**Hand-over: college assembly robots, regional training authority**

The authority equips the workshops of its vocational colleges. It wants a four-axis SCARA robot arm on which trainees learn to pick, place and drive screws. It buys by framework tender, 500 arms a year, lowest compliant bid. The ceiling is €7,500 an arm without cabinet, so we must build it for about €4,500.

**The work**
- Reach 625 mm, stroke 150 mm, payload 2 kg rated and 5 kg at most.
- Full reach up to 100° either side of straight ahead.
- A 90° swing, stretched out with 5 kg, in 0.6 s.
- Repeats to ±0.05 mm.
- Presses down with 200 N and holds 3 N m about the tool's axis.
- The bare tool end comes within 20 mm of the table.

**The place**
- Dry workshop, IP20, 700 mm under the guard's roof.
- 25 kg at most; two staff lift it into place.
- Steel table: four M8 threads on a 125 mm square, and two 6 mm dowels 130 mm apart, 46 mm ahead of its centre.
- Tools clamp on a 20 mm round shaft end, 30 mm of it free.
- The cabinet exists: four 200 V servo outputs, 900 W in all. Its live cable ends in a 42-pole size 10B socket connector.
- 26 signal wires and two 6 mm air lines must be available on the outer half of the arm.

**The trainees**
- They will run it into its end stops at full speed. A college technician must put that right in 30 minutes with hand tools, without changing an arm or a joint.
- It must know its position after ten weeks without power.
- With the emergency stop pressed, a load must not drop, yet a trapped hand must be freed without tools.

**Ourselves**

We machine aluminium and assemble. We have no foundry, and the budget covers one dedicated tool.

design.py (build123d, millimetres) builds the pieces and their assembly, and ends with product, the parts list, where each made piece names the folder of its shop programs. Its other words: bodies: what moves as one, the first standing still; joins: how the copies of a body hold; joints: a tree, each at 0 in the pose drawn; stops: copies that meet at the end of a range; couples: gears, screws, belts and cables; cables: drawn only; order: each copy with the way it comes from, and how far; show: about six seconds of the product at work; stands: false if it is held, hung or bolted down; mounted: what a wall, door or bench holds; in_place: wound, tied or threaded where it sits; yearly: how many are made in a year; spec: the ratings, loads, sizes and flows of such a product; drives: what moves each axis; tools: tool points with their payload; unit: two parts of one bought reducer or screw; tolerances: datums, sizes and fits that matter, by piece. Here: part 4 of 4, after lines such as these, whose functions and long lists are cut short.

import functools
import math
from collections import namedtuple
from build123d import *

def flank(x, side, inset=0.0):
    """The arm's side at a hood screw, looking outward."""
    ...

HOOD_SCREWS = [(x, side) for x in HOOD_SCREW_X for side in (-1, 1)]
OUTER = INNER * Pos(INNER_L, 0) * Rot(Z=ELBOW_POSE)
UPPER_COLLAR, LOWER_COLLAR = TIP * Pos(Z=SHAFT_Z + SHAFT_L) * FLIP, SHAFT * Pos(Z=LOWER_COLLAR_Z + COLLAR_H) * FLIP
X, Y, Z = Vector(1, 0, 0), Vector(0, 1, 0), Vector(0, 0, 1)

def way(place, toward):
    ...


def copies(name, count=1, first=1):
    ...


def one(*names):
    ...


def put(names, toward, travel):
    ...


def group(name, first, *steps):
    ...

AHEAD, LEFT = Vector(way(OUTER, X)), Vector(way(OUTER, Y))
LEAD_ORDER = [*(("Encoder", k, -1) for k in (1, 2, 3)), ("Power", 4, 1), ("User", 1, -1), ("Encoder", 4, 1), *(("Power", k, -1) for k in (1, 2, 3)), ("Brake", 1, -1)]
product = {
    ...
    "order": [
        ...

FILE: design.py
        group("deck", one("Deck bracket"),
              put(one("Brake release switch", "Brake release button"), Z, 30), put(one("Switch nut"), -Z, 25),
              put(copies("Air bulkhead", 2, 3), Z, 30), put(copies("Bulkhead nut", 2, 3), -Z, 25),
              put(["Conduit fitting-2", "Strain relief insert-2"], Z, 30), put(one("Fitting nut"), -Z, 25), put(["User socket-2"], Z, 45), put(copies("Jack screw", 2, 3), Z, 40),
              put(["Earth terminal-2"], -AHEAD, 120), put(["Earth washer-2"], -AHEAD, 120), put(["Earth screw-2"], -AHEAD, 125)),
        put(["@deck"], Z, 200), put(copies("Bracket screw", 2), Z, 210),
        put(one("Hood"), Z, 230), put(copies("Deck screw", 2), Z, 60),
        *[put([c], way(OUTER * flank(x, side).location, Z), 20) for c, (x, side) in zip(copies("Hood screw", 4), HOOD_SCREWS)],
        group("base fitting", one("Conduit fitting", "Strain relief insert"), put(one("Fitting bush"), -Z, 15)),
        put(["@base fitting"], Z, 35), put(one("Bush set screw"), X, 20),
        put(copies("Shoulder bumper pin", 2), Z, 75), put(copies("Shoulder bumper", 2), Z, 35),
        group("upper stop", ["Collar-1"], put(["Buffer-1"], -Z, 10), put(copies("Buffer screw", 3), -Z, 15)),
        put(["@upper stop"], Z, 25), put(one("Snap ring"), Z, 10),  # the loose collar slides down for the ring, and is pushed up over it
        put(["Collar screw-1"], way(UPPER_COLLAR, -Y), 35),
        group("lower stop", ["Collar-2"], put(["Buffer-2"], Z, 10), put(copies("Buffer screw", 3, 4), Z, 15)),
        put(["@lower stop"], -Z, 60), put(["Collar screw-2"], way(LOWER_COLLAR, -Y), 35),
        *[put([f"Earth {part}-1", f"Earth {part}-3"], X, 95) for part in ("terminal", "washer", "screw")],
        put(copies("Board spacer", 2), X, 90), put(one("Battery board"), X, 90), put(copies("Board screw", 2), X, 95),
        {"put": copies("Encoder cell", 2), "path": [[0, 0, 15], [70, 0, 0]]},
        *[step for kind, k, mates in LEAD_ORDER
          for step in (put([f"{kind} lead plug-{k}"], X, 70), {"put": [f"{kind} lead socket-{k}"], "path": [[0, 0, 15 * mates], [70, 0, 0]]})],
        group("rear panel", one("Rear panel"),
              put(copies("Air bulkhead", 2), X, 25), put(copies("Bulkhead nut", 2), -X, 20), put(one("User socket"), X, 30), put(copies("Jack screw", 2), X, 25),
              put(one("Main connector housing", "Main connector insert", "Main connector gasket", "Main connector seal") + copies("Main connector lever", 2), X, 30),
              put(copies("Main connector insert screw", 4), X, 40), put(copies("Connector screw", 4), X, 45)),
        put(["@rear panel"], X, 25), put(copies("Panel screw", 4), X, 50),
    ],
    "show": [
        {"move": {"shoulder": 45, "elbow": -60, "lift": 80}, "seconds": 1.1},
        {"move": {"lift": -45}, "seconds": 0.5},
        {"move": {"lift": 80}, "seconds": 0.5},
        {"move": {"shoulder": 100, "elbow": -180, "roll": 180}, "seconds": 1.4},
        {"move": {"lift": -45, "roll": 360}, "seconds": 0.7},
        {"move": {"lift": 80}, "seconds": 0.5},
        {"move": {"shoulder": 0, "elbow": 0, "lift": 0, "roll": 0}, "seconds": 1.5},
    ],
    "stands": False,
    "mounted": one("Base") + copies("Foot bolt", 4),
    "spec": {"grams": 21400, "volts": 200, "watts": 900, "ip": 20},
}
